Our flight laboratory studies how insects steer, and needs small free-flying robots for closed-room experiments.
We want an insect-scale flapping-wing microrobot, powered and controlled through a thin tether.

1. Build 10 a year.
2. Lift a 500 mg payload, hung under its centre, besides its own weight.
3. Weigh no more than 850 mg without tether or payload.
4. Fit a circle of 65 mm with its wings moving, and stand no more than 16 mm high.
5. Tilt in roll and pitch on command. Heading control isn't needed.
6. Hover for 15 minutes in total before any part wears out.
7. Run from our bench supply: six channels of 0 to 2.2 kV at 10 mA peak to peak, and several low-voltage outputs. All take bare wire ends. Supply, sensing and control stay on the bench.
8. Carry the 1.5 mm reflective balls that our cameras track. They need at least four, in a pattern without symmetry.
9. Stand unaided on a flat floor with at least 1 mm under the wings.
10. Fly in a dry, clean, closed chamber at room temperature. Nobody can reach in while the supply is on.
11. Let each wing and its drive be tested before the robot is complete, so that we can match them.
12. Keep materials and bought parts under 150 euros a robot, and tooling under 500 euros in all.

The maker is a university microfabrication workshop. It has resin and filament printers, a small mill and lathe, photolithography, a heated press, coating and vapour deposition, an ultraviolet laser, and ovens. Its suppliers sell sheet, film, wire, resins, ceramics, small motors, mouldings and etched metal.

---

**What has to leave the floor**

1. **Lift per wing.** At the mass limit, 850 + 500 mg weighs 13.2 mN. Over four wings that is 3.3 mN each. I size the structure for 3.9 mN, which leaves 18% for steering.

2. **Four wings in a cross.** Two opposite wings would each need 6.6 mN, and a difference in their lift tilts the body about one axis only. The second axis would need a shifted stroke, which uses up travel, or another actuator. Four wings give roll and pitch directly, from four of the six supply channels. Each wing, drive and frame forms a module that can be tested alone.

3. **Beat and span.** I choose 330 Hz, a 41° stroke and a 14 mm wing. The sweep is about 2 × (13.3 + 0.65 + 1.5 + 14) = 58.9 mm. The blade pitches passively through 118° on a hinge along its leading edge, so it needs no second drive.

**A muscle instead of a motor**

4. **Rolled silicone actuator.** Four small rotary motors would need cranks whose pins run at 330 × 60 = 19,800 rpm, where wear and play soon cost stroke. Piezoelectric benders are light enough, but custom ceramics would strain the 150 euro limit. I take a silicone strip with nanotube electrodes, wound into a roll that lengthens under voltage.
   - The strip has eleven layers of 0.036 mm and ten electrodes. Before winding it is about 47 mm long and 4.8 mm wide.
   - Volume: 47 × 0.4 × 4.8 = 90 mm³, or about 97 mg. The four rolls are half the robot's mass.
   - Field: 1,925 V / 36 µm = 53 V/µm, which gives about 71 kPa.
   - Blocked force: 0.071 MPa × 15 mm² × 0.6 = 0.6 N. The factor 0.6 is an assumed share along the axis. At half the roll's free travel 0.3 N remains.

5. **The roll is also the return spring.** Its stiffness is 0.4 MPa × 18.8 mm² / 4.8 mm = 1.6 N/mm. At 0.29 mm from mid-stroke, where the lever averages 0.80 mm, it returns 0.37 N mm. The wing's inertia asks 0.033 N × 10.3 mm = 0.34 N mm. The actuator therefore mainly supplies losses and drag. Drag needs 0.045 N mm, against 0.3 × 0.82 = 0.25 N mm available; the silicone's own losses come on top and are still to be measured.

**Turning 0.58 mm into 41°**

6. **Flexures, not pins.** Play of 0.02 mm in a pin would cost 0.02 / 0.82 = 1.4° of stroke, and it would grow with wear. Polyimide film between carbon plies has no play.

7. **Main linkage.** It is a slider and crank. A 0.6 mm core and half of each leaf set the lever at 0.82 mm.
   - The pivot film is 0.075 mm thick and 1.0 mm long. At ±20.5° its bending strain is 0.0375 × 0.358 / 1.0 = 1.3%.
   - The coupler film is 0.05 mm, with flexures of 0.75 and 0.35 mm. The short one keeps the coupler from bowing.
   - Voltage only lengthens the roll, so the rocker rests 9° from mid-stroke. The linkage is pressed flat at mid-stroke, so that it bends equally both ways.

8. **Two guide linkages.** A soft roll can bend sideways. Guides above and below the axis, at right angles to the main linkage, hold its moving end in line. Their 0.021 mm film makes each about an eighth as stiff as the main linkage.

**A frame narrower than its actuator**

9. **Open-sided airframe.** A frame around the 5.8 mm end caps would need cross members more than twice as wide. I let the roll stand out through windows in a frame 3.0 mm wide. Twelve parts of 0.16 mm carbon sheet tab together: two side plates, two ladders, four ribs, two end plates and two shelves.

10. **Hub.** Two 0.3 mm carbon joiners sit 4.6 mm apart in notches at the back of the frames. Their height difference resists bending. The payload hangs from the lower one's ring. An upper and a lower brace each tie the outer ends of two modules.

11. **Legs.** The blade hangs 5.9 mm below the axis, so the legs put the axis 8.0 mm above the floor. Ten short slanted feet stay clear of a flat floor.

**Wing**

12. **One laminate.** A 0.021 mm polyimide film runs through spar and veins, and lies bare for 0.5 mm between them as the hinge. At 59° it strains by 0.0105 × 1.03 / 0.5 = 2.2%. The membrane is 1.5 µm polyester, drawn as 0.002 mm.

13. **Stepped spar.** Doublers end at 11.0 and 7.5 mm, so thickness lies near the root, where the moment is. At x = 2.0 mm the spar is 0.25 × 0.54 mm. Inertia gives 0.033 × 6.8 / 0.0122 = 18 MPa and lift another 5 MPa.

**Keeping 1,925 V where it belongs**

14. **Insulation.** The outer cap is live and the inner one is the return. Yoke, bars and insulator are glass-epoxy, since carbon conducts. From the live cap over the frame to the return cap there is 0.7 + 0.6 mm of air at full travel, or 1.5 kV/mm on average.

15. **Wires.** Four live wires and a common return leave as the tether. Each has a 0.03 mm core and enamel to 0.09 mm, tested to 4 kV. A bowed live lead takes up the cap's travel. Epoxy on the lower brace takes the tether's pull and holds the wires at a pitch of 0.35 mm.

**Making ten a year**

- Frame, hub and insulating parts: laser-cut flat sheet, with no tooling. Slots have 0.08 mm of play, filled with glue.
- Linkages and wings: layers cut as cards, stacked on two dowels, pressed, then cut free. The laser sets flexure lengths and the core sets the lever, so nothing is aligned by eye.
- Rolls: layers cast and electrodes laid on a dowelled plate, then the strip is cut and wound.
- Bought: marker balls, magnet wire, adhesives, potting silicone.

**Assembly and service**

1. Fit the end plates and ladders together, close with the side plates, add ribs and shelves, and glue.
2. Push the three linkages in from the front until their shoulders stop.
3. Bring the yoke in through the window and onto the three bars.
4. Slide the actuator in sideways until the insulator's lugs stop. Set the rest position with a feeler gauge, then pour the 0.15 mm bond between cap and yoke. It takes up the roll's errors.
5. Glue the wing into the rocker's fork, and add legs and feet. Test and match the modules on temporary leads.
6. Join four modules at the hub. Add braces, markers and wires, then pot the pads.

Everything is glued, so the spare part is a whole module, and fitting one means cutting bonds.

**Check against the brief**

1. Ten a year: met; no process needs volume.
2. Payload: not met by estimate, and the main risk. With payload each wing must give 3.1 mN. A steady-flow estimate gives only 1.3 to 1.6 mN, below even the 1.8 mN for hover, but it leaves out unsteady lift. The stroke is estimated at 32 to 40°, short of 41°. Before release, the wings must be enlarged within the 65 mm circle and 16 mm height, and the rolls cast in a stiffer silicone that springs them back at 330 Hz, until each wing is measured to lift 3.9 mN with the robot within 850 mg.
3. Mass: met as drawn, 750 mg. The 100 mg still free allows only a quarter more roll, and lift must more than double, so the limit is at risk unless the stiffer silicone makes up the rest.
4. Size: met, about 59 mm swept and 14.0 mm high.
5. Roll and pitch: provided by separate drives; to be tested in flight.
6. Fifteen minutes: not met as sized. It means 900 × 330 = 297,000 beats. The pivot film's corners may reach 66 MPa at full stroke, near polyimide's 69 MPa yield. Full voltage is for short bursts, and a coupon must prove the life. But hover needs more than full voltage by the estimate in 2, and larger wings load the pivot and their own hinge more, so both flexures must be resized before release for a stress that polyimide bears through all these beats; a softer pivot may hold the wing less firmly. The rolls' life at 53 V/µm is untested too, and a sample must first run the full count.
7. Supply: 1,925 V is met; the current, estimated at 6.5 mA, is to be tested.
8. Markers: met, five in an uneven pattern.
9. Standing: met, 2.1 mm under the blades.
10. Chamber: insulation to be tested, and suited only to clean, dry air. The live caps are bare, and the path through air and along a guide bar is about 0.15 + 0.16 + 0.71 = 1.0 mm.
11. Separate tests: met, by module.
12. Cost: not costed. Flat laser-cut parts, dowelled cards and silicone actuators serve it, but materials and bought parts must be priced against 150 euros, and tooling against 500, before release.

Low mass brings some further weak spots. The hub is estimated to break at 1.6 N, so the robot is handled with tweezers. The moving end may stray 0.07 mm sideways. The lower brace clears the feet by only 0.05 mm, which the laser's 0.05 mm and the sheet's 0.02 mm can use up, so its round pads must be made smaller. The live leads bend at every beat and need an endurance test.

The model that follows still has the wings, silicone and flexures described above, so mass, size, current and standing must be checked again once these change.

design.py (build123d, millimetres) builds the pieces and their assembly, and ends with product, the parts list, where each made piece names the folder of its shop programs. Its other words: bodies: what moves as one, the first standing still; joins: how the copies of a body hold; joints: a tree, each at 0 in the pose drawn; loops: pins that close a linkage; springs: their two ends; cables: drawn only; order: each copy with the way it comes from, and how far; show: about six seconds of the product at work; carries: the load of its use; yearly: how many are made in a year; spec: the ratings, loads, sizes and flows of such a product; drives: what moves each axis; tools: tool points with their payload; balances: it walks, flies, swims or balances. Part 1 of 2:

FILE: design.py
"""Four-winged flapping flyer of 750 mg: four like modules in a cross, each a rolled elastomer actuator, three flexure linkages and a wing."""

from collections import namedtuple
from math import acos, asin, atan2, ceil, cos, degrees, floor, hypot, pi, radians, sqrt, tan

from build123d import *


# A module's x runs outward from the front edge of its airframe, along the actuator's axis; its z is up.
HEADINGS = (0, 90, 180, 270)  # right, back, left and front module
FRONT = 13.3  # robot's centre to the front edge of each airframe
HEIGHT = 8.0  # floor to the actuators' axes

Stock = namedtuple("Stock", "name grade")
CARBON = Stock("cured carbon fibre sheet", "phenolic laminate")
GLASS = Stock("glass-epoxy G10", "phenolic laminate")
POLYIMIDE = Stock("polyimide film", "PPSU")
POLYESTER = Stock("polyester film", "PET")
ELASTOMER = Stock("cast silicone with nanotube electrodes", "silicone")
COPPER = Stock("copper foil", "copper")
SHEET = 0.16  # airframe
HEAVY = 0.3  # joiners, braces, pivot block
THIN = 0.1  # caps and glass-epoxy parts
BARRIER = 0.2  # insulator and main bar
PLY = 0.08  # 70 um of carbon with its sheet adhesive
MAIN_PIVOT_FILM, MAIN_COUPLER_FILM = 0.075, 0.05  # the pivot takes the wing's pitch moment as well as the coupler's force
FILM = 0.021  # guides and wing hinge: tunes the blade's pitch to the beat
MEMBRANE = 0.002
FOIL = 0.035  # copper cladding of the hub, cut as a foil of its own
PLAY = 0.08  # of a sheet in its slot, filled with glue: more than the laser's 0.05 and the sheet's 0.02 together
TAB, LEAD_IN = 1.0, 0.08
RELIEF = 0.075  # the beam leaves the ends of slots and notches round
SLOT = TAB + 2 * RELIEF
INSIDE_R = 0.1  # least inside corner of plies and films

# Airframe
WIDTH = 3.0
INNER = WIDTH - 2 * SHEET
LENGTH, CORNER_Z, CROWN_Z = 7.95, 4.0, 4.5
HORN_X, HOLLOW_X = -8.4, -8.0  # tips and middle of the hollow back edge
WINDOW_X, WINDOW_Z = -0.85, 3.5
SEAT_X = -7.35  # face of the back plate
LADDER_Z, LADDER_TABS = 3.9, (-2.0, -4.2, -6.4)
LADDER_OPENING, RUNG, END_RUNG = 2.0, 0.6, 1.0
RIBS_X = (-3.05, -5.35)
RIB_HEIGHT = CROWN_Z - LADDER_Z - SHEET / 2
FRONT_PLATE_X, FRONT_TABS = -0.5, (-2.6, 0, 2.6)
FACE_X = FRONT_PLATE_X + SHEET / 2  # the three fixed links stop against the front plate
MAIN_OPENING, GUIDE_OPENING = (1.2, 2.2), (2.3, 0.8)
GUIDE_OPENING_Z = 2.6
BACK_OPENING = (1.4, 3.6)
SHELF_Z = 1.7
JOINER_Z = 2.45
LEG_X, LEG_TOP, LEG_WIDTH = -7.8, -2.9, 0.55
FOOT_TOP, FOOT_LENGTH, FOOT_WIDTH, FOOT_SPLAY = -3.3, 3.0, 0.4, 28
OUTER_FOOT_X, INNER_FOOT_X, INNER_FOOT_SPLAY = -0.45, -7.7, 24

# Actuator: 53 V/um gives 71 kPa on 15 mm2 of working layers, of which about 0.6 pushes along the axis.
VOLTS, BEAT = 1925, 330  # peak; Hz
FORCE, BLOCKED_FORCE = 0.3, 0.6  # N at half travel and at none
LAYER, ELECTRODES = 0.036, 10  # a silicone layer lies on each side of every nanotube electrode
ELECTRODE_MARGIN = 0.4  # each electrode stops this far short of the other terminal's edge, and of the strip's ends
MODULUS = 0.4
STRIP = round((ELECTRODES + 1) * LAYER, 1)
CAP_D, CAP_TAB_R, CAP_TAB_WIDTH = 5.8, 3.6, 0.6
ROLL_PITCH, ROLL_FLAT, ROLL_CORE_R, HALF_TURNS = 0.41, 0.42, 0.65, 8
ACTUATOR_LENGTH = 5.0  # over the contacts
PASTE, PASTE_RISE, PASTE_TOP_D, BEAD = 0.1, 0.6, 4.9, 0.25  # the contacts bring the roll of 5.6 x 5 to the full 5.8
ROLL_LENGTH = ACTUATOR_LENGTH - 2 * PASTE
PILOT = (0.5, 0.8)  # a flat pin centres and clocks caps and insulator; once it is drawn, the hole vents the roll
INSULATOR_WIDTH, INSULATOR_R, LUG = 3.8, 0.5, 0.2
YOKE_WIDTH, YOKE_HEIGHT, YOKE_R = 2.8, 6.0, 1.1
BOND, BOND_D = 0.15, 2.4  # epoxy between the outer cap and the yoke
INNER_CAP_X = SEAT_X + BARRIER
ROLL_X = INNER_CAP_X + THIN + PASTE
OUTER_CAP_X = ROLL_X + ROLL_LENGTH + PASTE
YOKE_X = OUTER_CAP_X + THIN + BOND
BAR_WIDTH = 1.4  # one width for main and guide bars

# Linkages: u runs outward from the fixed pivot, v from there toward the input link. They are drawn flat, at mid-stroke, as they are pressed.
STROKE, REST = 41, 9  # degrees from end to end; the main rocker's tilt without voltage
COUPLER = 0.2  # the stiff length between a coupler's two flexures
CHEEK = 0.45  # length of a rocker
# x: the pivot; core: the sheet between the rocker's cheeks; tail: length of the input link; bar: thickness of its bar
# pivot: free length of the flexure at the pivot; gap: of the coupler's at the rocker; heel: of the one at the input link
Linkage = namedtuple("Linkage", "name x core width tail bar pivot_film coupler_film pivot gap heel")
# Long flexures take the stroke, and a short one at the heel keeps the coupler from bowing
MAIN = Linkage("Main", x=0.65, core=0.6, width=1.8, tail=0.55, bar=BARRIER, pivot_film=MAIN_PIVOT_FILM, coupler_film=MAIN_COUPLER_FILM, pivot=1.0, gap=0.75, heel=0.35)
GUIDE = Linkage("Guide", x=0.45, core=0.5, width=2.0, tail=0.45, bar=THIN, pivot_film=FILM, coupler_film=FILM, pivot=0.4, gap=0.4, heel=0.4)
BLOCK_LENGTH = 0.55  # carries the main linkage's fixed link on the side plate
FINGER_LENGTH, FINGER_Z = 1.3, 0.4
SOCKET = 0.2  # the step in the main core on which the spar's tang stops

# Wing: x from the root along the hinge line, y up from that line.
SPAN, WING_ROOT = 14.0, 1.5  # the root stands this far beyond the stroke pivot
PITCH = 118  # degrees from end to end
LIFT, DRAG_TORQUE = 0.0039, 0.045
PRESSURE_X = 8.68  # centre of pressure
INERTIA_FORCE, INERTIA_X = 0.033, 8.8  # N on the spar at each end of the stroke, and where it acts
PAYLOAD = 0.0005  # kg
HINGE_GAP = 0.5  # unbroken film: full pitch strains it by 2.2 %
EDGE, HEM = 0.15, 0.15  # width of the leading edge, and of the film that shows under it
EDGE_Y = -HINGE_GAP / 2 - EDGE
SPAR_ROOT_Y, SPAR_TIP_Y, SPAR_BLOCK_Y = 0.5, 0.4, 1.0
SPAR_BLOCK_X, SPAR_SLOPE_X = (-0.15, 0.65), 1.8
LONG_DOUBLER_X, SHORT_DOUBLER_X = 11.0, 7.5  # they thicken the spar in steps toward its root, and hold it to about 25 MPa
TANG_X, TANG_Y = MAIN.pivot / 2 + CHEEK - SOCKET - WING_ROOT, 0.75
KNEE = (0.15, -2.0)  # where the root vein turns outward
ROOT_VEIN, VEIN_ROOT, VEIN_TIP = 0.3, 0.3, 0.18  # widths
VEINS = ((3.5, -5.6), (9.7, -3.25))  # each leaves the leading edge at x and ends at y, at 45 degrees
ROOT_VEIN_END = -5.4
BELLY, FLANK, TIP_CURVE, TIP = (6.5, -5.88), (11.0, -4.65), (13.6, -1.8), (13.85, -0.8)
GUSSET, ROOT_R = 0.5, 0.5

# Hub
JOINER_BAR_R, JOINER_BAR_HALF, JOINER_ROD = 4.85, 1.75, 0.22
RING_D, RING_BORE, SPOKE = 4.4, 3.8, 0.3
DISC_D, DISC_FOIL_D = 4.6, 2.2
RETURN_BEAD_D, RETURN_BEAD_HEIGHT, RETURN_BEAD_R = 0.8, 0.4, 0.7  # silver paste on the return wires' ends
TERMINAL_R, TERMINAL_LENGTH, TERMINAL_WIDTH = 1.9, 4.9, 1.6
PAD, PAD_R = 1.1, 5.9
POTTING, POTTING_R = 0.35, 0.3  # height and edge of the silicone over a live pad
BRACE_R, BRACE_END, BRACE_WIDTH, BRACE_PAD_D = 9.85, 8.65, 0.3, 1.2
BRACE_Z = CORNER_Z + (CROWN_Z - CORNER_Z) * (FRONT + WIDTH / 2 - (BRACE_R - BRACE_WIDTH / 2) * sqrt(2)) / -RIBS_X[0]  # on the side plates' slopes
TACK_X, TACK_LENGTH, TACK_WIDTH, TACK_HEIGHT = 1.4, 0.9, 1.9, 0.5  # the bead that holds the tether under the lower brace
MARKER_D, MARKER_BASE_D, MARKER_Z = 1.5, 0.9, 0.8
BRACE_MARKERS = (-BRACE_END, 4.4)  # along the upper brace from its middle
FRAME_MARKER, DISC_MARKER = (-0.5, 0.6), (-1.6, 1.0)

# Wires: the leads in a module's coordinates, OFF_PAD in a terminal strip's, the rest in the robot's
WIRE = "fully insulated magnet wire: 0.03 copper-silver core, red multi-build enamel to 0.09, tested to 4 kV"
WIRE_D = 0.09
LIVE_WAY = ((-2.35, 4.3, -1.0), (-2.8, 5.5, -2.5), (-4.0, 6.3, -3.0), (-6.2, 6.6, -2.9), (-8.0, 5.7, -2.3))
RETURN_WAY = ((-7.0, 3.4, 1.1), (-8.0, 3.1, 2.5), (-9.8, 1.8, 3.05), (-11.4, 0.7, 3.0))
OFF_PAD = ((5.5, 0.9, 5.5), (5.3, 1.2, 5.0))
CROSSINGS = (((2.9, 1.5, 4.6), (3.3, -2.2, 4.3)), ((-2.2, 1.2, 4.5), (2.2, -2.4, 4.2)), ((-0.6, -3.6, 4.4), (2.2, -3.9, 4.0)), ())
RETURN_DROP = ((1.7, -1.7, 10.95), (2.4, -2.5, 10.3), (2.4, -3.9, 7.5), (2.7, -4.9, 5.0))
TETHER_LANES = (1, 0, -1, 2, -2)  # of the four live wires and the return, from the tether's middle to its left
TETHER_PITCH = 0.35  # no two wires touch, so that no corona eats the enamel
TETHER_WAY = ((4.6, -5.6, 3.7), (6.0, -6.8, 3.2))
TETHER_TAIL = ((10.2, -4.9, 3.1), (14.5, -4.0, 2.6), (20.5, -6.0, 1.2), (27.0, -13.0, 0.05))
TACK_Z = 0.2  # the wires above the tack's underside


def leaf(film):
    """Thickness of a film with its two plies."""
    return film + 2 * PLY


def lever(link):
    return link.core + (leaf(link.pivot_film) + leaf(link.coupler_film)) / 2


def core_middle(link):
    return (leaf(link.pivot_film) + link.core) / 2


def bar_middle(link):
    return lever(link) + (leaf(link.coupler_film) + link.bar) / 2


def reach(link):
    """From one of the coupler's flexures to the other."""
    return COUPLER + (link.gap + link.heel) / 2


def ahead(link):
    """The middle of the coupler's flexure at the rocker lies this far beyond the pivot."""
    return (link.pivot - link.gap) / 2


def heel_middle(link):
    return ahead(link) - reach(link)


def crank(link, tilt):
    """Where the coupler's flexure at the rocker lies when the rocker stands at tilt."""
    return Vector(ahead(link), lever(link)).rotate(Axis.Z, tilt)


def coupler_angle(link, tilt):
    """How far the coupler leans when the rocker stands at tilt."""
    return degrees(asin((crank(link, tilt).Y - lever(link)) / reach(link)))


def slide(link, tilt):
    """How far the input link has come outward from mid-stroke when the rocker stands at tilt."""
    return reach(link) * (1 - cos(radians(coupler_angle(link, tilt)))) + crank(link, tilt).X - ahead(link)


def square_tilt(link):
    """The rocker's tilt at which its crank stands square to the travel."""
    return degrees(atan2(ahead(link), lever(link)))


def tilt_at(link, travel=0):
    """The rocker's tilt when the pusher has come this far from rest."""
    u = REST_SLIDE + travel + heel_middle(link)
    arm, span = crank(link, 0).length, hypot(u, lever(link))
    return square_tilt(link) + degrees(atan2(-u, lever(link)) - acos((arm**2 + span**2 - reach(link)**2) / (2 * arm * span)))


def flexure(length, angle):
    return angle, length / 2 / tan(radians(abs(angle)) / 2)


def flexures(link):
    """For each film, its flexures at rest: where each lies in the flat, its length and its angle."""
    lean = coupler_angle(link, tilt_at(link))
    return {"pivot": [(0, link.pivot, tilt_at(link))], "coupler": [(heel_middle(link), link.heel, lean), (ahead(link), link.gap, tilt_at(link) - lean)]}


def links_at_rest(link):
    """Where each link has moved from the flat."""
    pushed, hinge = Pos(REST_SLIDE, 0), Pos(heel_middle(link), lever(link))
    return {"fixed": Location(), "rocker": Rot(0, 0, tilt_at(link)), "input": pushed,
            "coupler": pushed * hinge * Rot(0, 0, coupler_angle(link, tilt_at(link))) * hinge.inverse()}


def sheet_at(v, thickness):
    """An upright sheet whose middle lies at v."""
    return Pos(0, v + thickness / 2) * UPRIGHT


UPRIGHT = Rot(90, 0, 0)  # a sheet along the module; its thickness points to -y
REST_SLIDE = slide(MAIN, REST)
TRAVEL = [round(slide(MAIN, tilt) - REST_SLIDE, 3) for tilt in (STROKE / 2, -STROKE / 2)]
MAIN_Y = -INNER / 2 + HEAVY + leaf(MAIN.pivot_film) / 2
GUIDE_Z = SHELF_Z + SHEET / 2 + leaf(GUIDE.pivot_film) / 2
MAIN_BAR_Y = MAIN_Y + bar_middle(MAIN)
GUIDE_BAR_Z = GUIDE_Z + bar_middle(GUIDE)
ROLL_RADII = [ROLL_CORE_R + STRIP / 2 + k * ROLL_PITCH / 2 for k in range(HALF_TURNS + 1)]
ROLL_RUNS = [*((ROLL_FLAT, 180, r) for r in ROLL_RADII[:-1]), (ROLL_FLAT, 90, ROLL_RADII[-1])]
ROLL_START = (-ROLL_FLAT / 2 - ROLL_PITCH / 4, -ROLL_RADII[0] + ROLL_PITCH / 2)


# A run is a straight, then a turn to the left on a middle radius.
def side_of(runs, start, offset):
    """The lines and arcs of a strip's face, offset to the left of its middle line, which leaves start along +x."""
    here, edges = Pos(*start), []
    spot = lambda place: (place * Pos(0, offset)).position
    for straight, angle, radius in runs:
        edges.append(Edge.make_line(spot(here), spot(here := here * Pos(straight, 0))))
        if angle:
            centre = Pos(0, radius if angle > 0 else -radius)
            turned = [here * centre * Rot(0, 0, angle * part) * centre.inverse() for part in (0, 0.5, 1)]
            edges.append(Edge.make_three_point_arc(*map(spot, turned)))
            here = turned[-1]
    return edges


def bent_strip(runs, start, thickness, width):
    with BuildPart() as strip:
        with BuildSketch():
            with BuildLine():
                left, right = side_of(runs, start, thickness / 2), side_of(runs, start, -thickness / 2)
                add(left + right)
                Line(left[0] @ 0, right[0] @ 0)
                Line(left[-1] @ 1, right[-1] @ 1)
            make_face()
        extrude(amount=width / 2, both=True)
    return strip.part


def cut_from(outline, thickness):
    with BuildPart() as piece:
        extrude(outline, amount=thickness, dir=(0, 0, 1))
    return piece.part


def band(start, end, width):
    with BuildSketch() as outline:
        with Locations((start, 0)):
            Rectangle(end - start, width, align=(Align.MIN, Align.CENTER))
    return outline.sketch


def blank(length, width, thickness):
    """A plain rectangle of sheet, from x = 0."""
    return cut_from(band(0, length, width), thickness)


def tongue(length, width=TAB):
    """A tab at each end, along y, with a lead-in at every corner."""
    with BuildSketch() as outline:
        Rectangle(width, length)
        chamfer(outline.vertices(), LEAD_IN)
    return outline.sketch


def tabbed(start, end, width):
    """A band with a tab behind it, which passes through one sheet until the shoulders stop."""
    with BuildSketch() as outline:
        add(band(start, end, width))
        with Locations((start, 0)):
            add(tongue(2 * SHEET), rotation=90)
    return outline.sketch


def disc(diameter, thickness):
    with BuildPart() as piece:
        with BuildSketch():
            Circle(diameter / 2)
        extrude(amount=thickness)
    return piece.part


def corners(sketch, *points):
    return [sketch.vertices().sort_by_distance((*point, 0))[0] for point in points]


# Airframe: twelve parts, tabbed and glued. Ladders and end plates are the webs of I-beams whose flanges are the side plates.
def make_side_plate():
    with BuildPart() as plate:
        with BuildSketch():
            with BuildLine():
                notch = (HEAVY + PLAY) / 2
                half = Polyline((0, 0), (0, CORNER_Z), *((x, CROWN_Z) for x in RIBS_X), (-LENGTH, CORNER_Z), (HORN_X, JOINER_Z + notch),
                                (-LENGTH, JOINER_Z + notch), (-LENGTH, JOINER_Z - notch), (HORN_X, JOINER_Z - notch))
                mirror(half, Plane.XZ)
                ThreePointArc((HORN_X, JOINER_Z - notch), (HOLLOW_X, 0), (HORN_X, notch - JOINER_Z))
            make_face()
            with Locations((WINDOW_X, 0)):
                Rectangle(WINDOW_X - SEAT_X + SHEET, 2 * WINDOW_Z, align=(Align.MAX, Align.CENTER), mode=Mode.SUBTRACT)
            with Locations(*((x, way * LADDER_Z) for x in LADDER_TABS for way in (1, -1))):
                Rectangle(SLOT, SHEET + PLAY, mode=Mode.SUBTRACT)
            with Locations(*((FRONT_PLATE_X, z) for z in FRONT_TABS)):
                Rectangle(SHEET + PLAY, SLOT, mode=Mode.SUBTRACT)
            with Locations(*((x, way * CROWN_Z) for x in RIBS_X for way in (1, -1))):
                Rectangle(SHEET + PLAY, 2 * (RIB_HEIGHT + RELIEF), mode=Mode.SUBTRACT)
            with Locations((0, SHELF_Z), (0, -SHELF_Z)):
                Rectangle(2 * (RELIEF - FACE_X), SHEET + PLAY, mode=Mode.SUBTRACT)
        extrude(amount=SHEET)
    return plate.part


def make_ladder():
    rungs = [(0, -END_RUNG), *((x + RUNG / 2, x - RUNG / 2) for x in RIBS_X), (END_RUNG - LENGTH, -LENGTH)]
    with BuildPart() as ladder:
        with BuildSketch():
            Rectangle(LENGTH, INNER, align=(Align.MAX, Align.CENTER))
            with Locations(*((x, 0) for x in LADDER_TABS)):
                add(tongue(WIDTH))
            for (_, ahead), (behind, _) in zip(rungs, rungs[1:]):
                with Locations(((ahead + behind) / 2, 0)):
                    Rectangle(ahead - behind, LADDER_OPENING, mode=Mode.SUBTRACT)
            with Locations(*((x, 0) for x in (FRONT_PLATE_X, *RIBS_X, SEAT_X - SHEET / 2))):
                Rectangle(SHEET + PLAY, SLOT, mode=Mode.SUBTRACT)
        extrude(amount=SHEET)
    return ladder.part


def make_rib():
    with BuildPart() as rib:
        with BuildSketch():
            Rectangle(WIDTH, RIB_HEIGHT, align=(Align.CENTER, Align.MIN))
            add(tongue(2 * SHEET))
        extrude(amount=SHEET)
    return rib.part


def make_front_plate():
    """The bars pass through its three openings, and a notch in each takes the tab of a fixed link."""
    with BuildPart() as plate:
        with BuildSketch():
            Rectangle(INNER, 2 * LADDER_Z - SHEET)
            add(tongue(2 * LADDER_Z + SHEET))
            with Locations(*((0, z) for z in FRONT_TABS)):
                add(tongue(WIDTH), rotation=90)
            Rectangle(*MAIN_OPENING, mode=Mode.SUBTRACT)
            Rectangle(leaf(MAIN.pivot_film) + PLAY - 2 * MAIN_Y, SLOT, mode=Mode.SUBTRACT)
            with GridLocations(0, 2 * GUIDE_OPENING_Z, 1, 2):
                Rectangle(*GUIDE_OPENING, mode=Mode.SUBTRACT)
            sill = SHELF_Z - SHEET / 2
            with GridLocations(0, sill + GUIDE_OPENING_Z, 1, 2):
                Rectangle(SLOT, GUIDE_OPENING_Z - sill, mode=Mode.SUBTRACT)
        extrude(amount=SHEET)
    return plate.part


def make_back_plate():
    with BuildPart() as plate:
        with BuildSketch():
            Rectangle(INNER, 2 * LADDER_Z - SHEET)
            add(tongue(2 * LADDER_Z + SHEET))
            add(tongue(WIDTH, 2 * WINDOW_Z - 2 * RELIEF), rotation=90)
            SlotOverall(*BACK_OPENING[::-1], rotation=90, mode=Mode.SUBTRACT)
        extrude(amount=SHEET)
    return plate.part


def make_guide_shelf():
    return cut_from(tabbed(FACE_X, 0, WIDTH), SHEET)


def make_leg():
    return blank(HEIGHT + LEG_TOP, LEG_WIDTH, SHEET)


def make_foot():
    return blank(FOOT_LENGTH, FOOT_WIDTH, SHEET)


# Actuator
def electrode(length, way, run_out=0):
    """An electrode on the flat strip. It runs out at one long edge: way is 1 for the live ones and -1 for the returns, which lie in turn."""
    with BuildSketch() as outline:
        with Locations((0, way * (ELECTRODE_MARGIN + run_out) / 2)):
            add(band(ELECTRODE_MARGIN, length - ELECTRODE_MARGIN, ROLL_LENGTH - ELECTRODE_MARGIN + run_out))
    return outline.sketch


def make_actuator_roll():
    # Eleven layers and ten electrodes of 30 nm cure into one strip, which is drawn solid
    return bent_strip(ROLL_RUNS, ROLL_START, STRIP, ROLL_LENGTH)


def make_inner_contact():
    """Conductive paste between roll and cap: it climbs the roll as a fillet, and runs out along the cap's tab to take the lead."""
    outside = side_of(ROLL_RUNS, ROLL_START, -STRIP / 2)[-6:]
    with BuildPart() as contact:
        Cylinder(CAP_D / 2, PASTE, align=(Align.CENTER, Align.CENTER, Align.MIN))
        with Locations((0, 0, PASTE)):
            Cone(CAP_D / 2, PASTE_TOP_D / 2, PASTE_RISE, align=(Align.CENTER, Align.CENTER, Align.MIN))
        with BuildSketch(Plane.XY.offset(PASTE)):
            with BuildLine():
                under_tail = outside[1].trim(0.5, 1)
                add([under_tail, *outside[2:]])
                Line(outside[-1] @ 1, under_tail @ 0)
            make_face()
        extrude(amount=PASTE_RISE, dir=(0, 0, 1), mode=Mode.SUBTRACT)
        with BuildSketch():
            with Locations((CAP_TAB_R, 0)):
                SlotOverall(CAP_TAB_R - CAP_D / 2 + PLAY / 2, CAP_TAB_WIDTH, align=(Align.MAX, Align.CENTER))
        extrude(amount=BEAD)
        with BuildSketch():
            RectangleRounded(*PILOT, INSIDE_R)
        extrude(amount=PASTE, mode=Mode.SUBTRACT)
    return contact.part


def make_outer_contact():
    with BuildPart() as contact:
        add(mirror(make_inner_contact(), Plane.XY, mode=Mode.PRIVATE))
    return contact.part


def make_end_cap():
    with BuildPart() as cap:
        with BuildSketch() as outline:
            Circle(CAP_D / 2)
            SlotOverall(CAP_TAB_R, CAP_TAB_WIDTH, align=(Align.MIN, Align.CENTER))
            fillet(corners(outline, (CAP_D / 2, CAP_TAB_WIDTH / 2), (CAP_D / 2, -CAP_TAB_WIDTH / 2)), INSIDE_R)
            RectangleRounded(*PILOT, INSIDE_R, mode=Mode.SUBTRACT)
        extrude(amount=THIN)
    return cap.part


def make_insulator():
    """Slides through both windows like a drawer, until its lugs meet the side plate: that centres and clocks the actuator."""
    # It overhangs the airframe, so that the way from the live cap over the airframe to the return cap is 0.7 + 0.6 of air at full travel
    height = 2 * WINDOW_Z - PLAY
    with BuildPart() as insulator:
        with BuildSketch() as outline:
            Rectangle(INSULATOR_WIDTH, height)
            fillet(outline.vertices().group_by(Axis.X)[0], INSULATOR_R)
            add(band(WIDTH / 2, INSULATOR_WIDTH / 2, height + 2 * LUG))
            RectangleRounded(*PILOT, INSIDE_R, mode=Mode.SUBTRACT)
        extrude(amount=BARRIER)
    return insulator.part


def make_yoke_bond():
    """Stands the yoke off the live cap, and takes up the roll's errors of length and tilt."""
    return disc(BOND_D, BOND)


def make_yoke():
    # Black glass-epoxy: a carbon one would bridge the air between the live cap and the airframe
    with BuildPart() as yoke:
        with BuildSketch():
            RectangleRounded(YOKE_WIDTH, YOKE_HEIGHT, YOKE_R)
            with Locations((MAIN_BAR_Y, 0)):
                Rectangle(MAIN.bar + PLAY, SLOT, mode=Mode.SUBTRACT)
            with Locations((0, GUIDE_BAR_Z), (0, -GUIDE_BAR_Z)):
                Rectangle(SLOT, GUIDE.bar + PLAY, mode=Mode.SUBTRACT)
        extrude(amount=SHEET)
    return yoke.part


# Linkages: each is one flat laminate of pivot leaf, core, coupler leaf and bar; a leaf is a film with a ply on both faces, except at its flexures.
# Every layer is cut as a card with two dowel holes. The cards are stacked on the dowels and pressed, and only then is the linkage cut free,
# so that the laser sets the flexures' lengths and the core the lever. The main lever of 0.82 turns 0.58 of travel into 41 degrees of stroke.
def fixed_link(link):
    return tabbed(FACE_X - link.x, -link.pivot / 2, link.width)


def input_link(link):
    front = heel_middle(link) - link.heel / 2
    return band(front - link.tail, front, link.width)


def coupler_link(link):
    front = ahead(link) - link.gap / 2
    return band(front - COUPLER, front, link.width)


def rocker_link(link):
    """The main rocker has a finger on each side of the wing's spar."""
    nose, top = link.pivot / 2 + CHEEK, link.width / 2
    with BuildSketch() as outline:
        add(band(link.pivot / 2, nose, link.width))
        if link is MAIN:
            Polygon((nose, FINGER_Z), (nose + FINGER_LENGTH, FINGER_Z), (nose + FINGER_LENGTH, FINGER_Z + PLY), (nose, top), align=None)
            fillet(corners(outline, (nose, FINGER_Z)), INSIDE_R)
    return outline.sketch


def pivot_film(link):
    """From the fixed link over the pivot to the rocker."""
    (_, gap, tilt), = flexures(link)["pivot"]
    with BuildPart() as film:
        add(bent_strip([(COUPLER, *flexure(gap, tilt)), (COUPLER, 0, 0)], (-gap / 2 - COUPLER, 0), link.pivot_film, link.width))
        for outline, body in ((fixed_link(link), "fixed"), (rocker_link(link), "rocker")):
            add(links_at_rest(link)[body] * sheet_at(0, link.pivot_film) * cut_from(outline, link.pivot_film))
    return film.part


def coupler_film(link):
    """From the input link over the coupler to the rocker."""
    (u, heel, lean), (_, gap, bend) = flexures(link)["coupler"]
    runs = [(link.tail, *flexure(heel, lean)), (COUPLER, *flexure(gap, bend)), (COUPLER, 0, 0)]
    with BuildPart() as film:
        add(bent_strip(runs, (REST_SLIDE + u - heel / 2 - link.tail, lever(link)), link.coupler_film, link.width))
        add(links_at_rest(link)["rocker"] * sheet_at(lever(link), link.coupler_film) * cut_from(rocker_link(link), link.coupler_film))
    return film.part


def connecting_bar(link):
    """Glass-epoxy, so that the live cap is insulated from the linkages; its tab stands in the yoke's slot."""
    return cut_from(tabbed(YOKE_X + SHEET - REST_SLIDE - link.x, heel_middle(link) - link.heel / 2, BAR_WIDTH), link.bar)


def make_pivot_block():
    return cut_from(band(FACE_X - MAIN.x, FACE_X - MAIN.x + BLOCK_LENGTH, MAIN.width), HEAVY)


def make_main_pivot_film():
    return pivot_film(MAIN)


def make_main_coupler_film():
    return coupler_film(MAIN)


def make_main_fixed_ply():
    return cut_from(fixed_link(MAIN), PLY)


def make_main_link_ply():
    return cut_from(input_link(MAIN), PLY)


def make_main_short_ply():
    return cut_from(coupler_link(MAIN), PLY)


def make_main_cheek():
    return cut_from(rocker_link(MAIN), PLY)


def make_main_core():
    nose = MAIN.pivot / 2 + CHEEK
    with BuildPart() as core:
        with BuildSketch():
            add(band(MAIN.pivot / 2, nose, MAIN.width))
            with Locations((nose, FINGER_Z)):
                Rectangle(SOCKET, MAIN.width, align=(Align.MAX, Align.MIN), mode=Mode.SUBTRACT)
        extrude(amount=MAIN.core)
    return core.part


def make_main_bar():
    return connecting_bar(MAIN)


def make_guide_pivot_film():
    return pivot_film(GUIDE)


def make_guide_coupler_film():
    return coupler_film(GUIDE)


def make_guide_fixed_ply():
    return cut_from(fixed_link(GUIDE), PLY)


def make_guide_link_ply():
    return cut_from(input_link(GUIDE), PLY)


def make_guide_short_ply():
    return cut_from(coupler_link(GUIDE), PLY)


def make_guide_rocker_ply():
    return cut_from(rocker_link(GUIDE), PLY)


def make_guide_core():
    return cut_from(rocker_link(GUIDE), GUIDE.core)


def make_guide_bar():
    return connecting_bar(GUIDE)


# Wing: one laminate of cards on dowels, like a linkage. The film runs through spar and veins, and lies bare between spar and leading edge.
# The membrane goes onto the outer face in a second, cooler pressing, and then the wing is cut free.
def spar_outline(lower_edge=HINGE_GAP / 2, end=SPAN):
    with BuildSketch() as outline:
        Polygon((0, lower_edge), (SPAN, lower_edge), (SPAN, SPAR_TIP_Y), (SPAR_SLOPE_X, SPAR_ROOT_Y), (SPAR_BLOCK_X[1], SPAR_BLOCK_Y), (SPAR_BLOCK_X[0], SPAR_BLOCK_Y),
                (SPAR_BLOCK_X[0], TANG_Y), (TANG_X + LEAD_IN, TANG_Y), (TANG_X, TANG_Y - LEAD_IN), (TANG_X, FINGER_Z + LEAD_IN), (TANG_X + LEAD_IN, FINGER_Z), (0, FINGER_Z), align=None)
        fillet(corners(outline, (0, FINGER_Z), (SPAR_BLOCK_X[0], TANG_Y)), INSIDE_R)
        fillet(corners(outline, (SPAR_SLOPE_X, SPAR_ROOT_Y)), 2 * ROOT_R)
        add(band(end, SPAN + 1, SPAN), mode=Mode.SUBTRACT)
    return outline.sketch


def vein_end(x, y, end_y):
    return (x + y - end_y, end_y)


def vein_outline(lower_edge):
    """The leading edge, the root vein and two slanted veins."""
    root_end = vein_end(*KNEE, ROOT_VEIN_END)
    inner_knee = (KNEE[0] + ROOT_VEIN * 0.75, KNEE[1] + ROOT_VEIN * 0.5)
    roots = [vein_end(x, EDGE_Y, lower_edge)[0] for x, _ in VEINS]
    edge = [(0, -HINGE_GAP / 2), KNEE, root_end, (root_end[0] + VEIN_TIP / 2, root_end[1] + VEIN_TIP / 2), inner_knee, (ROOT_VEIN, lower_edge)]
    for root, (x, end_y) in zip(roots, VEINS):
        end = vein_end(x, EDGE_Y, end_y)
        edge += [(root - VEIN_ROOT / 2, lower_edge), end, (end[0] + VEIN_TIP / 2, end[1] + VEIN_TIP / 2), (root + VEIN_ROOT / 2, lower_edge)]
    edge += [(SPAN - GUSSET, lower_edge), TIP, (SPAN, EDGE_Y), (SPAN, -HINGE_GAP / 2)]
    with BuildSketch() as outline:
        Polygon(*edge, align=None)
        fillet(corners(outline, (ROOT_VEIN, lower_edge), inner_knee, (SPAN - GUSSET, lower_edge), *((x - VEIN_ROOT / 2, lower_edge) for x in roots)), ROOT_R)
        fillet(corners(outline, *((x + VEIN_ROOT / 2, lower_edge) for x in roots)), INSIDE_R)
    return outline.sketch


def make_spar_ply():
    return cut_from(spar_outline(), PLY)


def make_long_doubler():
    return cut_from(spar_outline(end=LONG_DOUBLER_X), THIN)


def make_short_doubler():
    return cut_from(spar_outline(end=SHORT_DOUBLER_X), PLY)


def make_hinge_film():
    with BuildPart() as film:
        with BuildSketch():
            add(spar_outline(lower_edge=-HINGE_GAP / 2))
            add(vein_outline(EDGE_Y - HEM))
        extrude(amount=FILM)
    return film.part


def make_vein_frame():
    return cut_from(vein_outline(EDGE_Y), PLY)


def make_membrane():
    ends = [vein_end(*KNEE, ROOT_VEIN_END), *(vein_end(x, EDGE_Y, end_y) for x, end_y in VEINS), TIP]
    with BuildPart() as membrane:
        with BuildSketch():
            with BuildLine():
                Polyline(TIP, (SPAN, EDGE_Y), (SPAN, -HINGE_GAP / 2), (0, -HINGE_GAP / 2), KNEE, ends[0])
                for start, middle, end in zip(ends, (BELLY, FLANK, TIP_CURVE), ends[1:]):
                    ThreePointArc(start, middle, end)
            make_face()
        extrude(amount=MEMBRANE)
    return membrane.part


# Hub
def make_joiner():
    """An eight-sided hoop on a ring with four spokes. Each bar lies in a module's notches, with a tongue between its side plates."""
    def octagon(radius, half):
        return [(Rot(0, 0, a) * Pos(radius, y)).position for a in range(0, 360, 90) for y in (-half, half)]

    notch_r, tongue_r = FRONT - LENGTH - PLAY / 2, FRONT + SEAT_X - SHEET
    with BuildPart() as joiner:
        with BuildSketch():
            Polygon(*octagon(JOINER_BAR_R, JOINER_BAR_HALF), align=None)
            Polygon(*octagon(JOINER_BAR_R, JOINER_BAR_HALF - JOINER_ROD * sqrt(2)), align=None, mode=Mode.SUBTRACT)
            with PolarLocations((JOINER_BAR_R + tongue_r) / 2, 4):
                add(tongue(tongue_r - JOINER_BAR_R, INNER - PLAY), rotation=90)
            with PolarLocations(JOINER_BAR_R, 4):
                Rectangle(notch_r - JOINER_BAR_R, 2 * JOINER_BAR_HALF, align=(Align.MIN, Align.CENTER))
                Rectangle(JOINER_BAR_R, SPOKE, align=(Align.MAX, Align.CENTER))
            Circle(RING_D / 2)
            Circle(RING_BORE / 2, mode=Mode.SUBTRACT)
        extrude(amount=HEAVY)
    return joiner.part


def make_return_disc():
    return disc(DISC_D, THIN)


def make_return_foil():
    return disc(DISC_FOIL_D, FOIL)


def make_return_bead():
    with BuildPart() as bead:
        Cylinder(RETURN_BEAD_D / 2, RETURN_BEAD_HEIGHT, align=(Align.CENTER, Align.CENTER, Align.MIN))
        fillet(bead.edges().sort_by(Axis.Z)[-1], POTTING_R)
    return bead.part


def make_terminal_strip():
    return blank(TERMINAL_LENGTH, TERMINAL_WIDTH, THIN)


def make_terminal_pad():
    return blank(PAD, PAD, FOIL)


def make_potting():
    """Clear silicone over a pad and its two wire ends: it keeps fingers off, and takes the wires' pull."""
    with BuildPart() as potting:
        with BuildSketch():
            RectangleRounded(TERMINAL_WIDTH, TERMINAL_WIDTH, POTTING)
        extrude(amount=POTTING)
        fillet(potting.edges().group_by(Axis.Z)[-1], POTTING_R)
        with BuildSketch():
            Rectangle(PAD, PAD)
        extrude(amount=FOIL, mode=Mode.SUBTRACT)
    return potting.part


def make_tether_tack():
    """Clear epoxy round the lower brace: it takes the tether's pull, and holds its five wires apart and off the carbon."""
    with BuildPart() as tack:
        with BuildSketch():
            RectangleRounded(TACK_LENGTH, TACK_WIDTH, POTTING_R)
        extrude(amount=TACK_HEIGHT + HEAVY)
        fillet(tack.edges().group_by(Axis.Z)[0] + tack.edges().group_by(Axis.Z)[-1], 2 * INSIDE_R)
        with BuildSketch(Plane.XY.offset(TACK_HEIGHT)):
            Rectangle(TACK_LENGTH, BRACE_WIDTH)
        extrude(amount=HEAVY, mode=Mode.SUBTRACT)
    return tack.part


def brace(pads):
    """Ties the outer ends of two modules together; the round pads take the glue."""
    with BuildPart() as strut:
        with BuildSketch():
            Rectangle(2 * BRACE_END, BRACE_WIDTH)
            with Locations(*((x, 0) for x in pads)):
                Circle(BRACE_PAD_D / 2)
        extrude(amount=HEAVY)
    return strut.part


def make_upper_brace():
    return brace((*BRACE_MARKERS, BRACE_END))


def make_lower_brace():
    return brace((-BRACE_END, BRACE_END))


def make_marker():
    """A reflective ball on its base."""
    with BuildPart() as marker:
        Cylinder(MARKER_BASE_D / 2, MARKER_Z, align=(Align.CENTER, Align.CENTER, Align.MIN))
        with Locations((0, 0, MARKER_Z)):
            Sphere(MARKER_D / 2)
    return marker.part


# Places
MODULES = [Rot(0, 0, heading) * Pos(FRONT, 0, HEIGHT) for heading in HEADINGS]
ACROSS = Plane.YZ.location  # a sheet across the module; its thickness points outward
BOTH = (Location(), Rot(180, 0, 0))  # above and below the axis
MAIN_PIVOT = Pos(MAIN.x, MAIN_Y, 0)
GUIDE_PIVOTS = [side * Pos(GUIDE.x, 0, GUIDE_Z) * UPRIGHT for side in BOTH]
WING = MAIN_PIVOT * Rot(0, 0, REST) * Pos(WING_ROOT, core_middle(MAIN))


def plies(v, between, thickness=PLY):
    """Where a ply lies on the left and on the right face of a layer whose middle is at v."""
    return [sheet_at(v + way * (between + thickness) / 2, thickness) for way in (1, -1)]


def layers_of(link):
    """For each role in a linkage: the piece that takes it, and its places about the pivot."""
    at, cheek = links_at_rest(link), "cheek" if link is MAIN else "rocker ply"
    on_pivot_film = lambda body: [at[body] * ply for ply in plies(0, link.pivot_film)]
    on_coupler_film = lambda body: [at[body] * ply for ply in plies(lever(link), link.coupler_film)]
    return {
        "pivot film": ("pivot film", [Location()]),
        "coupler film": ("coupler film", [Location()]),
        "fixed": ("fixed ply", on_pivot_film("fixed")),
        "input": ("link ply", on_coupler_film("input")),
        "coupler": ("short ply", on_coupler_film("coupler")),
        "pivot cheeks": (cheek, on_pivot_film("rocker")),
        "coupler cheeks": (cheek, on_coupler_film("rocker")),
        "core": ("core", [at["rocker"] * sheet_at(core_middle(link), link.core)]),
        "bar": ("bar", [at["input"] * sheet_at(bar_middle(link), link.bar)]),
    }


def lay_out(linkages):
    """The places of each piece in a module's linkages, and which of its copies take each role."""
    places, roles = {}, {}
    for label, (link, pivot) in linkages.items():
        for role, (piece, spots) in layers_of(link).items():
            name = f"{link.name} {piece}"
            placed = places.setdefault(name, [])
            roles[label, role] = name, slice(len(placed), len(placed) + len(spots))
            placed += [pivot * spot for spot in spots]
    return places, roles


LINKAGES = {"main": (MAIN, MAIN_PIVOT), "upper guide": (GUIDE, GUIDE_PIVOTS[0]), "lower guide": (GUIDE, GUIDE_PIVOTS[1])}
IN_LINKAGES, ROLES = lay_out(LINKAGES)
WING_LEAF = FILM + 2 * PLY


def hanging(x, y, top, splay=0):
    """A leg or foot whose inner face is at y, hanging from (x, top) and leaning outward by splay."""
    return Pos(x, y + SHEET * (y > 0), top) * UPRIGHT * Rot(0, 0, splay - 90)


IN_MODULE = {
    "Side plate": [Pos(0, y, 0) * UPRIGHT for y in (-INNER / 2, WIDTH / 2)],
    "Ladder": [side * Pos(0, 0, LADDER_Z - SHEET / 2) for side in BOTH],
    "Rib": [side * Pos(x - SHEET / 2, 0, LADDER_Z + SHEET / 2) * ACROSS for side in BOTH for x in RIBS_X],
    "Front plate": [Pos(FRONT_PLATE_X - SHEET / 2, 0, 0) * ACROSS],
    "Back plate": [Pos(SEAT_X - SHEET, 0, 0) * ACROSS],
    "Guide shelf": [side * Pos(0, 0, SHELF_Z - SHEET / 2) for side in BOTH],
    "Pivot block": [MAIN_PIVOT * sheet_at(-(leaf(MAIN.pivot_film) + HEAVY) / 2, HEAVY)],
    "Leg": [hanging(LEG_X, way * WIDTH / 2, LEG_TOP) for way in (-1, 1)],
    "Foot": [hanging(OUTER_FOOT_X, way * WIDTH / 2, FOOT_TOP, FOOT_SPLAY) for way in (-1, 1)],
    "Insulator": [Pos(SEAT_X, 0, 0) * ACROSS],
    "End cap": [Pos(x, 0, 0) * ACROSS for x in (INNER_CAP_X, OUTER_CAP_X)],
    "Inner contact": [Pos(ROLL_X - PASTE, 0, 0) * ACROSS],
    "Actuator roll": [Pos(ROLL_X + ROLL_LENGTH / 2, 0, 0) * ACROSS],
    "Outer contact": [Pos(OUTER_CAP_X, 0, 0) * ACROSS],
    "Yoke bond": [Pos(YOKE_X - BOND, 0, 0) * ACROSS],
    "Yoke": [Pos(YOKE_X, 0, 0) * ACROSS],
    **IN_LINKAGES,
    "Hinge film": [WING * sheet_at(0, FILM)],
    "Spar ply": [WING * ply for ply in plies(0, FILM)],
    "Long doubler": [WING * ply for ply in plies(0, WING_LEAF, THIN)],
    "Short doubler": [WING * ply for ply in plies(0, WING_LEAF + 2 * THIN)],
    "Vein frame": [WING * ply for ply in plies(0, FILM)],
    "Membrane": [WING * plies(0, WING_LEAF, MEMBRANE)[0]],
}
DIAGONALS = [Rot(0, 0, heading + 45) for heading in HEADINGS]
HUB_TOP, HUB_BOTTOM = HEIGHT + JOINER_Z + HEAVY / 2, HEIGHT - JOINER_Z - HEAVY / 2
UPPER_BRACE = DIAGONALS[1] * Pos(BRACE_R, 0, HEIGHT + BRACE_Z) * Rot(0, 0, 90)
LOWER_BRACE = DIAGONALS[3] * Pos(BRACE_R, 0, HEIGHT - BRACE_Z - HEAVY) * Rot(0, 0, 90)
INNER_FEET = ((0, 1), (2, 0))  # module and leg: the right and the left module have an inner foot on their far leg
MARKED = (0, 3)  # the right and the front module carry a marker
PLACES = {
    **{name: [module * place for module in MODULES for place in spots] for name, spots in IN_MODULE.items()},
    "Joiner": [Pos(0, 0, HUB_TOP - HEAVY), Pos(0, 0, HUB_BOTTOM)],
    "Return disc": [Pos(0, 0, HUB_TOP)],
    "Return foil": [Pos(0, 0, HUB_TOP + THIN)],
    "Return bead": [Rot(0, 0, heading) * Pos(RETURN_BEAD_R, 0, HUB_TOP + THIN + FOIL) for heading in HEADINGS],
    "Terminal strip": [diagonal * Pos(TERMINAL_R, 0, HUB_BOTTOM - THIN) for diagonal in DIAGONALS],
    "Terminal pad": [diagonal * Pos(PAD_R - PAD / 2, 0, HUB_BOTTOM) for diagonal in DIAGONALS],
    "Potting": [diagonal * Pos(PAD_R, 0, HUB_BOTTOM) for diagonal in DIAGONALS],
    "Upper brace": [UPPER_BRACE],
    "Lower brace": [LOWER_BRACE],
    "Tether tack": [LOWER_BRACE * Pos(TACK_X, 0, -TACK_HEIGHT)],
    "Marker": [*(UPPER_BRACE * Pos(along, 0, HEAVY) for along in BRACE_MARKERS), *(MODULES[m] * Pos(*FRAME_MARKER, LADDER_Z + SHEET / 2) for m in MARKED), Pos(*DISC_MARKER, HUB_TOP + THIN)],
}
PLACES["Foot"] += [MODULES[m] * hanging(INNER_FOOT_X, (2 * leg - 1) * (WIDTH / 2 + SHEET), FOOT_TOP, -INNER_FOOT_SPLAY) for m, leg in INNER_FEET]

if __name__ == "__main__":
    def copies(name, piece):
        return [place * piece for place in PLACES[name]]

    assembly = Compound(children=[
        *copies("Side plate", make_side_plate()),  # Side plate
        *copies("Ladder", make_ladder()),  # Ladder
        *copies("Rib", make_rib()),  # Rib
        *copies("Front plate", make_front_plate()),  # Front plate
        *copies("Back plate", make_back_plate()),  # Back plate
        *copies("Guide shelf", make_guide_shelf()),  # Guide shelf
        *copies("Pivot block", make_pivot_block()),  # Pivot block
        *copies("Leg", make_leg()),  # Leg
        *copies("Foot", make_foot()),  # Foot
        *copies("Insulator", make_insulator()),  # Insulator
        *copies("End cap", make_end_cap()),  # End cap
        *copies("Inner contact", make_inner_contact()),  # Inner contact
        *copies("Actuator roll", make_actuator_roll()),  # Actuator roll
        *copies("Outer contact", make_outer_contact()),  # Outer contact
        *copies("Yoke bond", make_yoke_bond()),  # Yoke bond
        *copies("Yoke", make_yoke()),  # Yoke
        *copies("Main bar", make_main_bar()),  # Main bar
        *copies("Guide bar", make_guide_bar()),  # Guide bar
        *copies("Main pivot film", make_main_pivot_film()),  # Main pivot film
        *copies("Main coupler film", make_main_coupler_film()),  # Main coupler film
        *copies("Main fixed ply", make_main_fixed_ply()),  # Main fixed ply
        *copies("Main link ply", make_main_link_ply()),  # Main link ply
        *copies("Main short ply", make_main_short_ply()),  # Main short ply
        *copies("Main cheek", make_main_cheek()),  # Main cheek
        *copies("Main core", make_main_core()),  # Main core
        *copies("Guide pivot film", make_guide_pivot_film()),  # Guide pivot film
        *copies("Guide coupler film", make_guide_coupler_film()),  # Guide coupler film
        *copies("Guide fixed ply", make_guide_fixed_ply()),  # Guide fixed ply
        *copies("Guide link ply", make_guide_link_ply()),  # Guide link ply
        *copies("Guide short ply", make_guide_short_ply()),  # Guide short ply
        *copies("Guide rocker ply", make_guide_rocker_ply()),  # Guide rocker ply
        *copies("Guide core", make_guide_core()),  # Guide core
        *copies("Spar ply", make_spar_ply()),  # Spar ply
        *copies("Long doubler", make_long_doubler()),  # Long doubler
        *copies("Short doubler", make_short_doubler()),  # Short doubler
        *copies("Hinge film", make_hinge_film()),  # Hinge film
        *copies("Vein frame", make_vein_frame()),  # Vein frame
        *copies("Membrane", make_membrane()),  # Membrane
        *copies("Joiner", make_joiner()),  # Joiner
        *copies("Return disc", make_return_disc()),  # Return disc
        *copies("Return foil", make_return_foil()),  # Return foil
        *copies("Return bead", make_return_bead()),  # Return bead
        *copies("Terminal strip", make_terminal_strip()),  # Terminal strip
        *copies("Terminal pad", make_terminal_pad()),  # Terminal pad
        *copies("Potting", make_potting()),  # Potting
        *copies("Upper brace", make_upper_brace()),  # Upper brace
        *copies("Lower brace", make_lower_brace()),  # Lower brace
        *copies("Tether tack", make_tether_tack()),  # Tether tack
        *copies("Marker", make_marker()),  # Marker
    ])


def point(place):
    return [round(v, 4) for v in place.position]


def way(place, *direction):
    return [round(v, 4) for v in (place * Pos(*direction)).position - place.position]


def covering(angles, rest):
    """The range about rest that takes in these angles."""
    return [floor(10 * (min(angles) - rest)) / 10, ceil(10 * (max(angles) - rest)) / 10]


def put(what, place, *direction, travel=3):
    return {"put": what if isinstance(what, list) else [what], "from": way(place, *direction), "travel": travel}


def group(name, steps, place, *direction, travel=3):
    return [{"group": name, "steps": steps}, put(f"@{name}", place, *direction, travel=travel)]


def of_module(m, name):
    """The copies of a piece that belong to module m."""
    count = len(IN_MODULE[name])
    return [f"{name}-{m * count + k + 1}" for k in range(count)]


def all_of(name):
    return [f"{name}-{k + 1}" for k in range(len(PLACES[name]))]


BODIES, JOINS, JOINTS, LOOPS, DRIVES, SPRINGS = {"frame": []}, [], [], [], [], []


def glue(these, those):
    JOINS.extend([a, b, "glue"] for a in these for b in those)


def stack(*layers):
    """Each layer is bonded to the next."""
    JOINS.extend([a, b, "glue"] for a, b in zip(layers, layers[1:]))


def airframe(m):
    module = MODULES[m]
    sides, ladders, ribs, shelves = (of_module(m, name) for name in ("Side plate", "Ladder", "Rib", "Guide shelf"))
    front, back = (of_module(m, name) for name in ("Front plate", "Back plate"))
    # Ribs, shelves and joiners are also glued in the side plates' notches; only their larger seats are listed
    glue(sides, ladders + front + back)
    glue(ladders, front + back)
    glue(ladders[:1], ribs[:2])
    glue(ladders[1:], ribs[2:])
    glue(front, shelves)
    return [{"put": front}, put(ladders[0], module, 0, 0, 1), put(back, module, 0, 0, -1), put(ladders[1], module, 0, 0, -1),
            put(sides[0], module, 0, -1, 0), put(sides[1], module, 0, 1, 0), put(ribs[:2], module, 0, 0, 1), put(ribs[2:], module, 0, 0, -1),
            put(shelves, module, 1, 0, 0)]


def actuator(m):
    """The roll is motor and return spring, bonded into a contact at each end: voltage lengthens it, and it drives the outer cap, the yoke and the three bars."""
    module, n = MODULES[m], m + 1
    back, insulator, inner, roll, outer, bond, yoke = (of_module(m, name)[0] for name in ("Back plate", "Insulator", "Inner contact", "Actuator roll", "Outer contact", "Yoke bond", "Yoke"))
    caps, bars = of_module(m, "End cap"), of_module(m, "Main bar") + of_module(m, "Guide bar")
    stack(back, insulator, caps[0], inner, roll)
    SPRINGS.append({"copy": roll, "from": ["frame", point(module * Pos(ROLL_X, 0, 0))], "to": [f"pusher {n}", point(module * Pos(ROLL_X + ROLL_LENGTH, 0, 0))]})
    stack(outer, caps[1], bond, yoke)
    glue([yoke], bars)
    BODIES[f"pusher {n}"] = [outer, caps[1], bond, yoke]
    JOINTS.append({"name": f"extension {n}", "type": "slide", "on": "frame", "moves": f"pusher {n}", "at": point(module * Pos(ROLL_X + ROLL_LENGTH / 2, 0, 0)),
                   "axis": way(module, 1, 0, 0), "range": TRAVEL})
    DRIVES.append({"joint": f"extension {n}", "by": [roll, caps[1]], "rated": FORCE, "peak": BLOCKED_FORCE, "speed": round(pi * BEAT * (TRAVEL[1] - TRAVEL[0]), -1)})
    # The inner cap and the insulator go onto the winding mandrel's flat end. Once they have cured, the mandrel is drawn out of the roll's open outer end;
    # a plain flat pin, which passes all the pilots, then lines up the outer cap.
    on_mandrel = [{"put": [roll]}, {"put": [inner], "in_place": "poured"}, put(caps[0], module, -1, 0, 0), put(insulator, module, -1, 0, 0)]
    on_pin = [{"put": [outer], "in_place": "poured"}, put(caps[1], module, 1, 0, 0)]
    # The three linkages locate the yoke. While its bond cures, a feeler gauge between yoke and side plates sets the rest position, so the four wings match.
    return [{"put": [yoke], "path": [way(module, -2 * SHEET, 0, 0), way(module, 0, 2 * WIDTH, 0)]},
            *group(f"actuator {n}", on_mandrel + on_pin, module, 0, 1, 0, travel=8), {"put": [bond], "in_place": "poured"}]


def linkage(m, label, seat):
    """A slider and crank of three flexures: frame to rocker, rocker to coupler, coupler to pusher."""
    def taking(role):
        name, which = ROLES[label, role]
        return of_module(m, name)[which]

    n, link, pivot = m + 1, LINKAGES[label][0], MODULES[m] * LINKAGES[label][1]
    near_film, far_film, core, bar = (taking(role)[0] for role in ("pivot film", "coupler film", "core", "bar"))
    fixed, pushed, coupled, near_cheeks, far_cheeks = map(taking, ("fixed", "input", "coupler", "pivot cheeks", "coupler cheeks"))
    block = of_module(m, "Pivot block") if link is MAIN else []
    rocker, coupler, axis = f"{label} rocker {n}", f"{label} coupler {n}", way(pivot, 0, 0, 1)
    # Each film runs through several bodies, and is listed with the rocker
    BODIES[rocker], BODIES[coupler] = [near_film, far_film, *near_cheeks, *far_cheeks, core], coupled
    BODIES[f"pusher {n}"] += [*pushed, bar]
    glue([near_film], fixed + near_cheeks)
    glue([far_film], pushed + coupled + far_cheeks)
    # The two plies of a link are bonded to each other through the film between them.
    stack(seat, *block, fixed[1], fixed[0])
    stack(pushed[1], pushed[0], bar)
    stack(*coupled)
    stack(near_cheeks[0], core, far_cheeks[1])
    tilts, rest = [tilt_at(link, travel) for travel in TRAVEL], tilt_at(link)
    lean = covering([coupler_angle(link, tilt) for tilt in (*tilts, square_tilt(link))], coupler_angle(link, rest))
    JOINTS.append({"name": f"stroke {n}" if link is MAIN else rocker, "type": "hinge", "on": "frame", "moves": rocker, "at": point(pivot), "axis": axis,
                   "range": covering(tilts, rest), "flexes": near_film})
    JOINTS.append({"name": coupler, "type": "hinge", "on": f"pusher {n}", "moves": coupler, "at": point(pivot * Pos(REST_SLIDE + heel_middle(link), lever(link))), "axis": axis,
                   "range": lean, "flexes": far_film})
    # The loop closes through the coupler film's second flexure, not through a pin
    LOOPS.append({"between": [coupler, rocker], "at": point(pivot * Pos(crank(link, rest))), "axis": axis, "flexes": far_film})
    # One step is one card, whose plies hang together in it until the pressed stack is cut free.
    card = lambda side, *copies: put(list(copies), pivot, 0, side, 0, travel=1)
    coupler_leaf = [{"put": [far_film]}, card(-1, pushed[1], coupled[1], far_cheeks[1]), card(1, pushed[0], coupled[0], far_cheeks[0]), card(1, bar)]
    steps = [{"put": [near_film]}, card(-1, fixed[1], near_cheeks[1]), *(card(-1, copy) for copy in block), card(1, fixed[0], near_cheeks[0]), card(1, core),
             *group(f"{label} coupler leaf {n}", coupler_leaf, pivot, 0, 1, 0, travel=1)]
    return group(f"{label} linkage {n}", steps, MODULES[m], 1, 0, 0)


def wing(m):
    """The spar strokes with the rocker; air and inertia pitch the blade, and the hinge film springs it back."""
    n, root = m + 1, MODULES[m] * WING
    film, membrane = (of_module(m, name)[0] for name in ("Hinge film", "Membrane"))
    spars, longs, shorts, veins, cheeks = (of_module(m, name) for name in ("Spar ply", "Long doubler", "Short doubler", "Vein frame", "Main cheek"))
    BODIES[f"main rocker {n}"] += [*spars, *longs, *shorts, film]
    BODIES[f"wing {n}"] = [*veins, membrane]
    stack(cheeks[3], shorts[0], longs[0], spars[0], film, spars[1], longs[1], shorts[1], cheeks[0])
    glue([film], veins)
    stack(veins[1], veins[0], membrane)
    JOINTS.append({"name": f"pitch {n}", "type": "hinge", "on": f"main rocker {n}", "moves": f"wing {n}", "at": point(root * Pos(SPAN / 2, 0)), "axis": way(root, 1, 0, 0),
                   "range": [-PITCH / 2, PITCH / 2], "flexes": film, "holds_by": "load"})
    cards = [put(layer, root, 0, side, 0) for k, side in enumerate((1, -1)) for layer in ([spars[k], veins[k]], longs[k], shorts[k])]
    return group(f"wing laminate {n}", [{"put": [film]}, *cards, put(membrane, root, 0, 1, 0)], root, 1, 0, 0)


def module_steps(m):
    steps, driving = airframe(m), actuator(m)
    for label, seat in zip(LINKAGES, of_module(m, "Side plate")[:1] + of_module(m, "Guide shelf")):
        steps += linkage(m, label, seat)
    steps += driving + wing(m)
    for side, plate, leg, foot in zip((-1, 1), *(of_module(m, name) for name in ("Side plate", "Leg", "Foot"))):
        stack(leg, plate, foot)
        steps.append(put([leg, foot], MODULES[m], 0, side, 0))
    for (owner, k), foot in zip(INNER_FEET, all_of("Foot")[-len(INNER_FEET):]):
        if owner == m:
            stack(of_module(m, "Leg")[k], foot)
            steps.append(put(foot, MODULES[m], 0, 2 * k - 1, 0))
    return group(f"module {m + 1}", steps, MODULES[m], 1, 0, 0)


def robot_steps():
    joiners, strips, pads, pottings, beads, markers = map(all_of, ("Joiner", "Terminal strip", "Terminal pad", "Potting", "Return bead", "Marker"))
    braces, world = ["Upper brace-1", "Lower brace-1"], Location()
    glue(joiners, all_of("Back plate"))
    stack(joiners[0], "Return disc-1", "Return foil-1")
    glue(["Return foil-1"], beads)
    for strip, pad, potting in zip(strips, pads, pottings):
        stack(joiners[1], strip, pad, potting)
    glue(braces[:1], [of_module(m, "Ladder")[0] for m in (1, 2)])
    glue(braces[1:], [of_module(m, "Ladder")[1] for m in (3, 0)])
    stack(braces[1], "Tether tack-1")
    for marker, seat in zip(markers, [braces[0], braces[0], *(of_module(m, "Ladder")[0] for m in MARKED), "Return disc-1"]):
        stack(seat, marker)
    # The wires are laid and bonded after the markers, and the pads are potted over them.
    lower = [{"put": joiners[1:]}, put(strips, world, 0, 0, -1), put(pads, world, 0, 0, 1)]
    upper = [{"put": joiners[:1]}, put("Return disc-1", world, 0, 0, 1), put("Return foil-1", world, 0, 0, 1)]
    return [*module_steps(0), *group("lower hub", lower, world, -1, 0, 0), *group("upper hub", upper, world, -1, 0, 0), *module_steps(1), *module_steps(2), *module_steps(3),
            put(braces[0], world, 0, 0, 1), put(braces[1], world, 0, 0, -1, travel=6), put(markers, world, 0, 0, 1),
            *({"put": [drop], "in_place": "poured"} for drop in (*beads, *pottings, "Tether tack-1"))]


def headings_along(spots):
    return [(spots[min(k + 1, len(spots) - 1)] - spots[max(k - 1, 0)]).normalized() for k in range(len(spots))]


def wire(spots, first_body="frame"):
    spots = [Vector(spot) for spot in spots]
    through = [[first_body if k == 0 else "frame", [round(v, 3) for v in spot], [round(v, 3) for v in heading]] for k, (spot, heading) in enumerate(zip(spots, headings_along(spots)))]
    return {"d": WIRE_D, "wire": WIRE, "finish": "#d0342c plastic", "through": through}


def tether_lane(lane):
    """One wire's way beside the tether's middle: under the lower brace, through the tack and down to the floor."""
    tacked = [(PLACES["Tether tack"][0] * Pos(end * TACK_LENGTH / 2, 0, TACK_Z)).position for end in (-1, 1)]
    spots = [Vector(spot) for spot in (*TETHER_WAY, *tacked, *TETHER_TAIL)]
    return [spot + Vector(0, 0, 1).cross(heading).normalized() * lane * TETHER_PITCH for spot, heading in zip(spots, headings_along(spots))]


def wires():
    pad_z, bead_y = HUB_BOTTOM + FOIL + WIRE_D / 2, CAP_TAB_R - CAP_TAB_WIDTH / 2
    along = lambda place, spots: [(place * Pos(*spot)).position for spot in spots]
    in_beads = [(bead * Pos(0, 0, WIRE_D / 2)).position for bead in PLACES["Return bead"]]
    found, tails = [], []
    for m, (module, diagonal) in enumerate(zip(MODULES, DIAGONALS)):
        found.append(wire(along(module, [(OUTER_CAP_X - BEAD, bead_y, 0), *LIVE_WAY]) + along(diagonal, [(PAD_R + PAD / 4, 0, pad_z)]), f"pusher {m + 1}"))
        found.append(wire([*along(module, [(ROLL_X - PASTE + BEAD, bead_y, 0), *RETURN_WAY]), in_beads[m]]))
        tails.append([*along(diagonal, [(PAD_R - PAD / 4, PAD / 4, pad_z), *OFF_PAD]), *CROSSINGS[m]])
    tails.append([in_beads[0] - Vector(0, RETURN_BEAD_D / 4), *RETURN_DROP])
    return found + [wire(tail + tether_lane(lane)) for tail, lane in zip(tails, TETHER_LANES)]


def wing_beat():
    middle = round(sum(TRAVEL) / 2, 3)
    phases = ((middle, PITCH / 2), (TRAVEL[1], 0), (middle, -PITCH / 2), (TRAVEL[0], 0))
    return [{"move": {f"{joint} {m + 1}": value for m in range(len(MODULES)) for joint, value in zip(("extension", "pitch"), phase)}, "seconds": 0.375, "steady": True} for phase in phases]


def made(stock, finish, *names, **more):
    return {name: {"folder": name.lower().replace(" ", "_"), "material": stock.grade, "stock": stock.name, "finish": finish, **more} for name in names}


ORDER = robot_steps()
FILMS = [name for name in PLACES if name.endswith("film")]
LINKS = [name for name in IN_LINKAGES if not name.endswith(("film", "bar"))]

product = {
    "name": "Four-winged soft-actuator flyer",
    "yearly": 10,
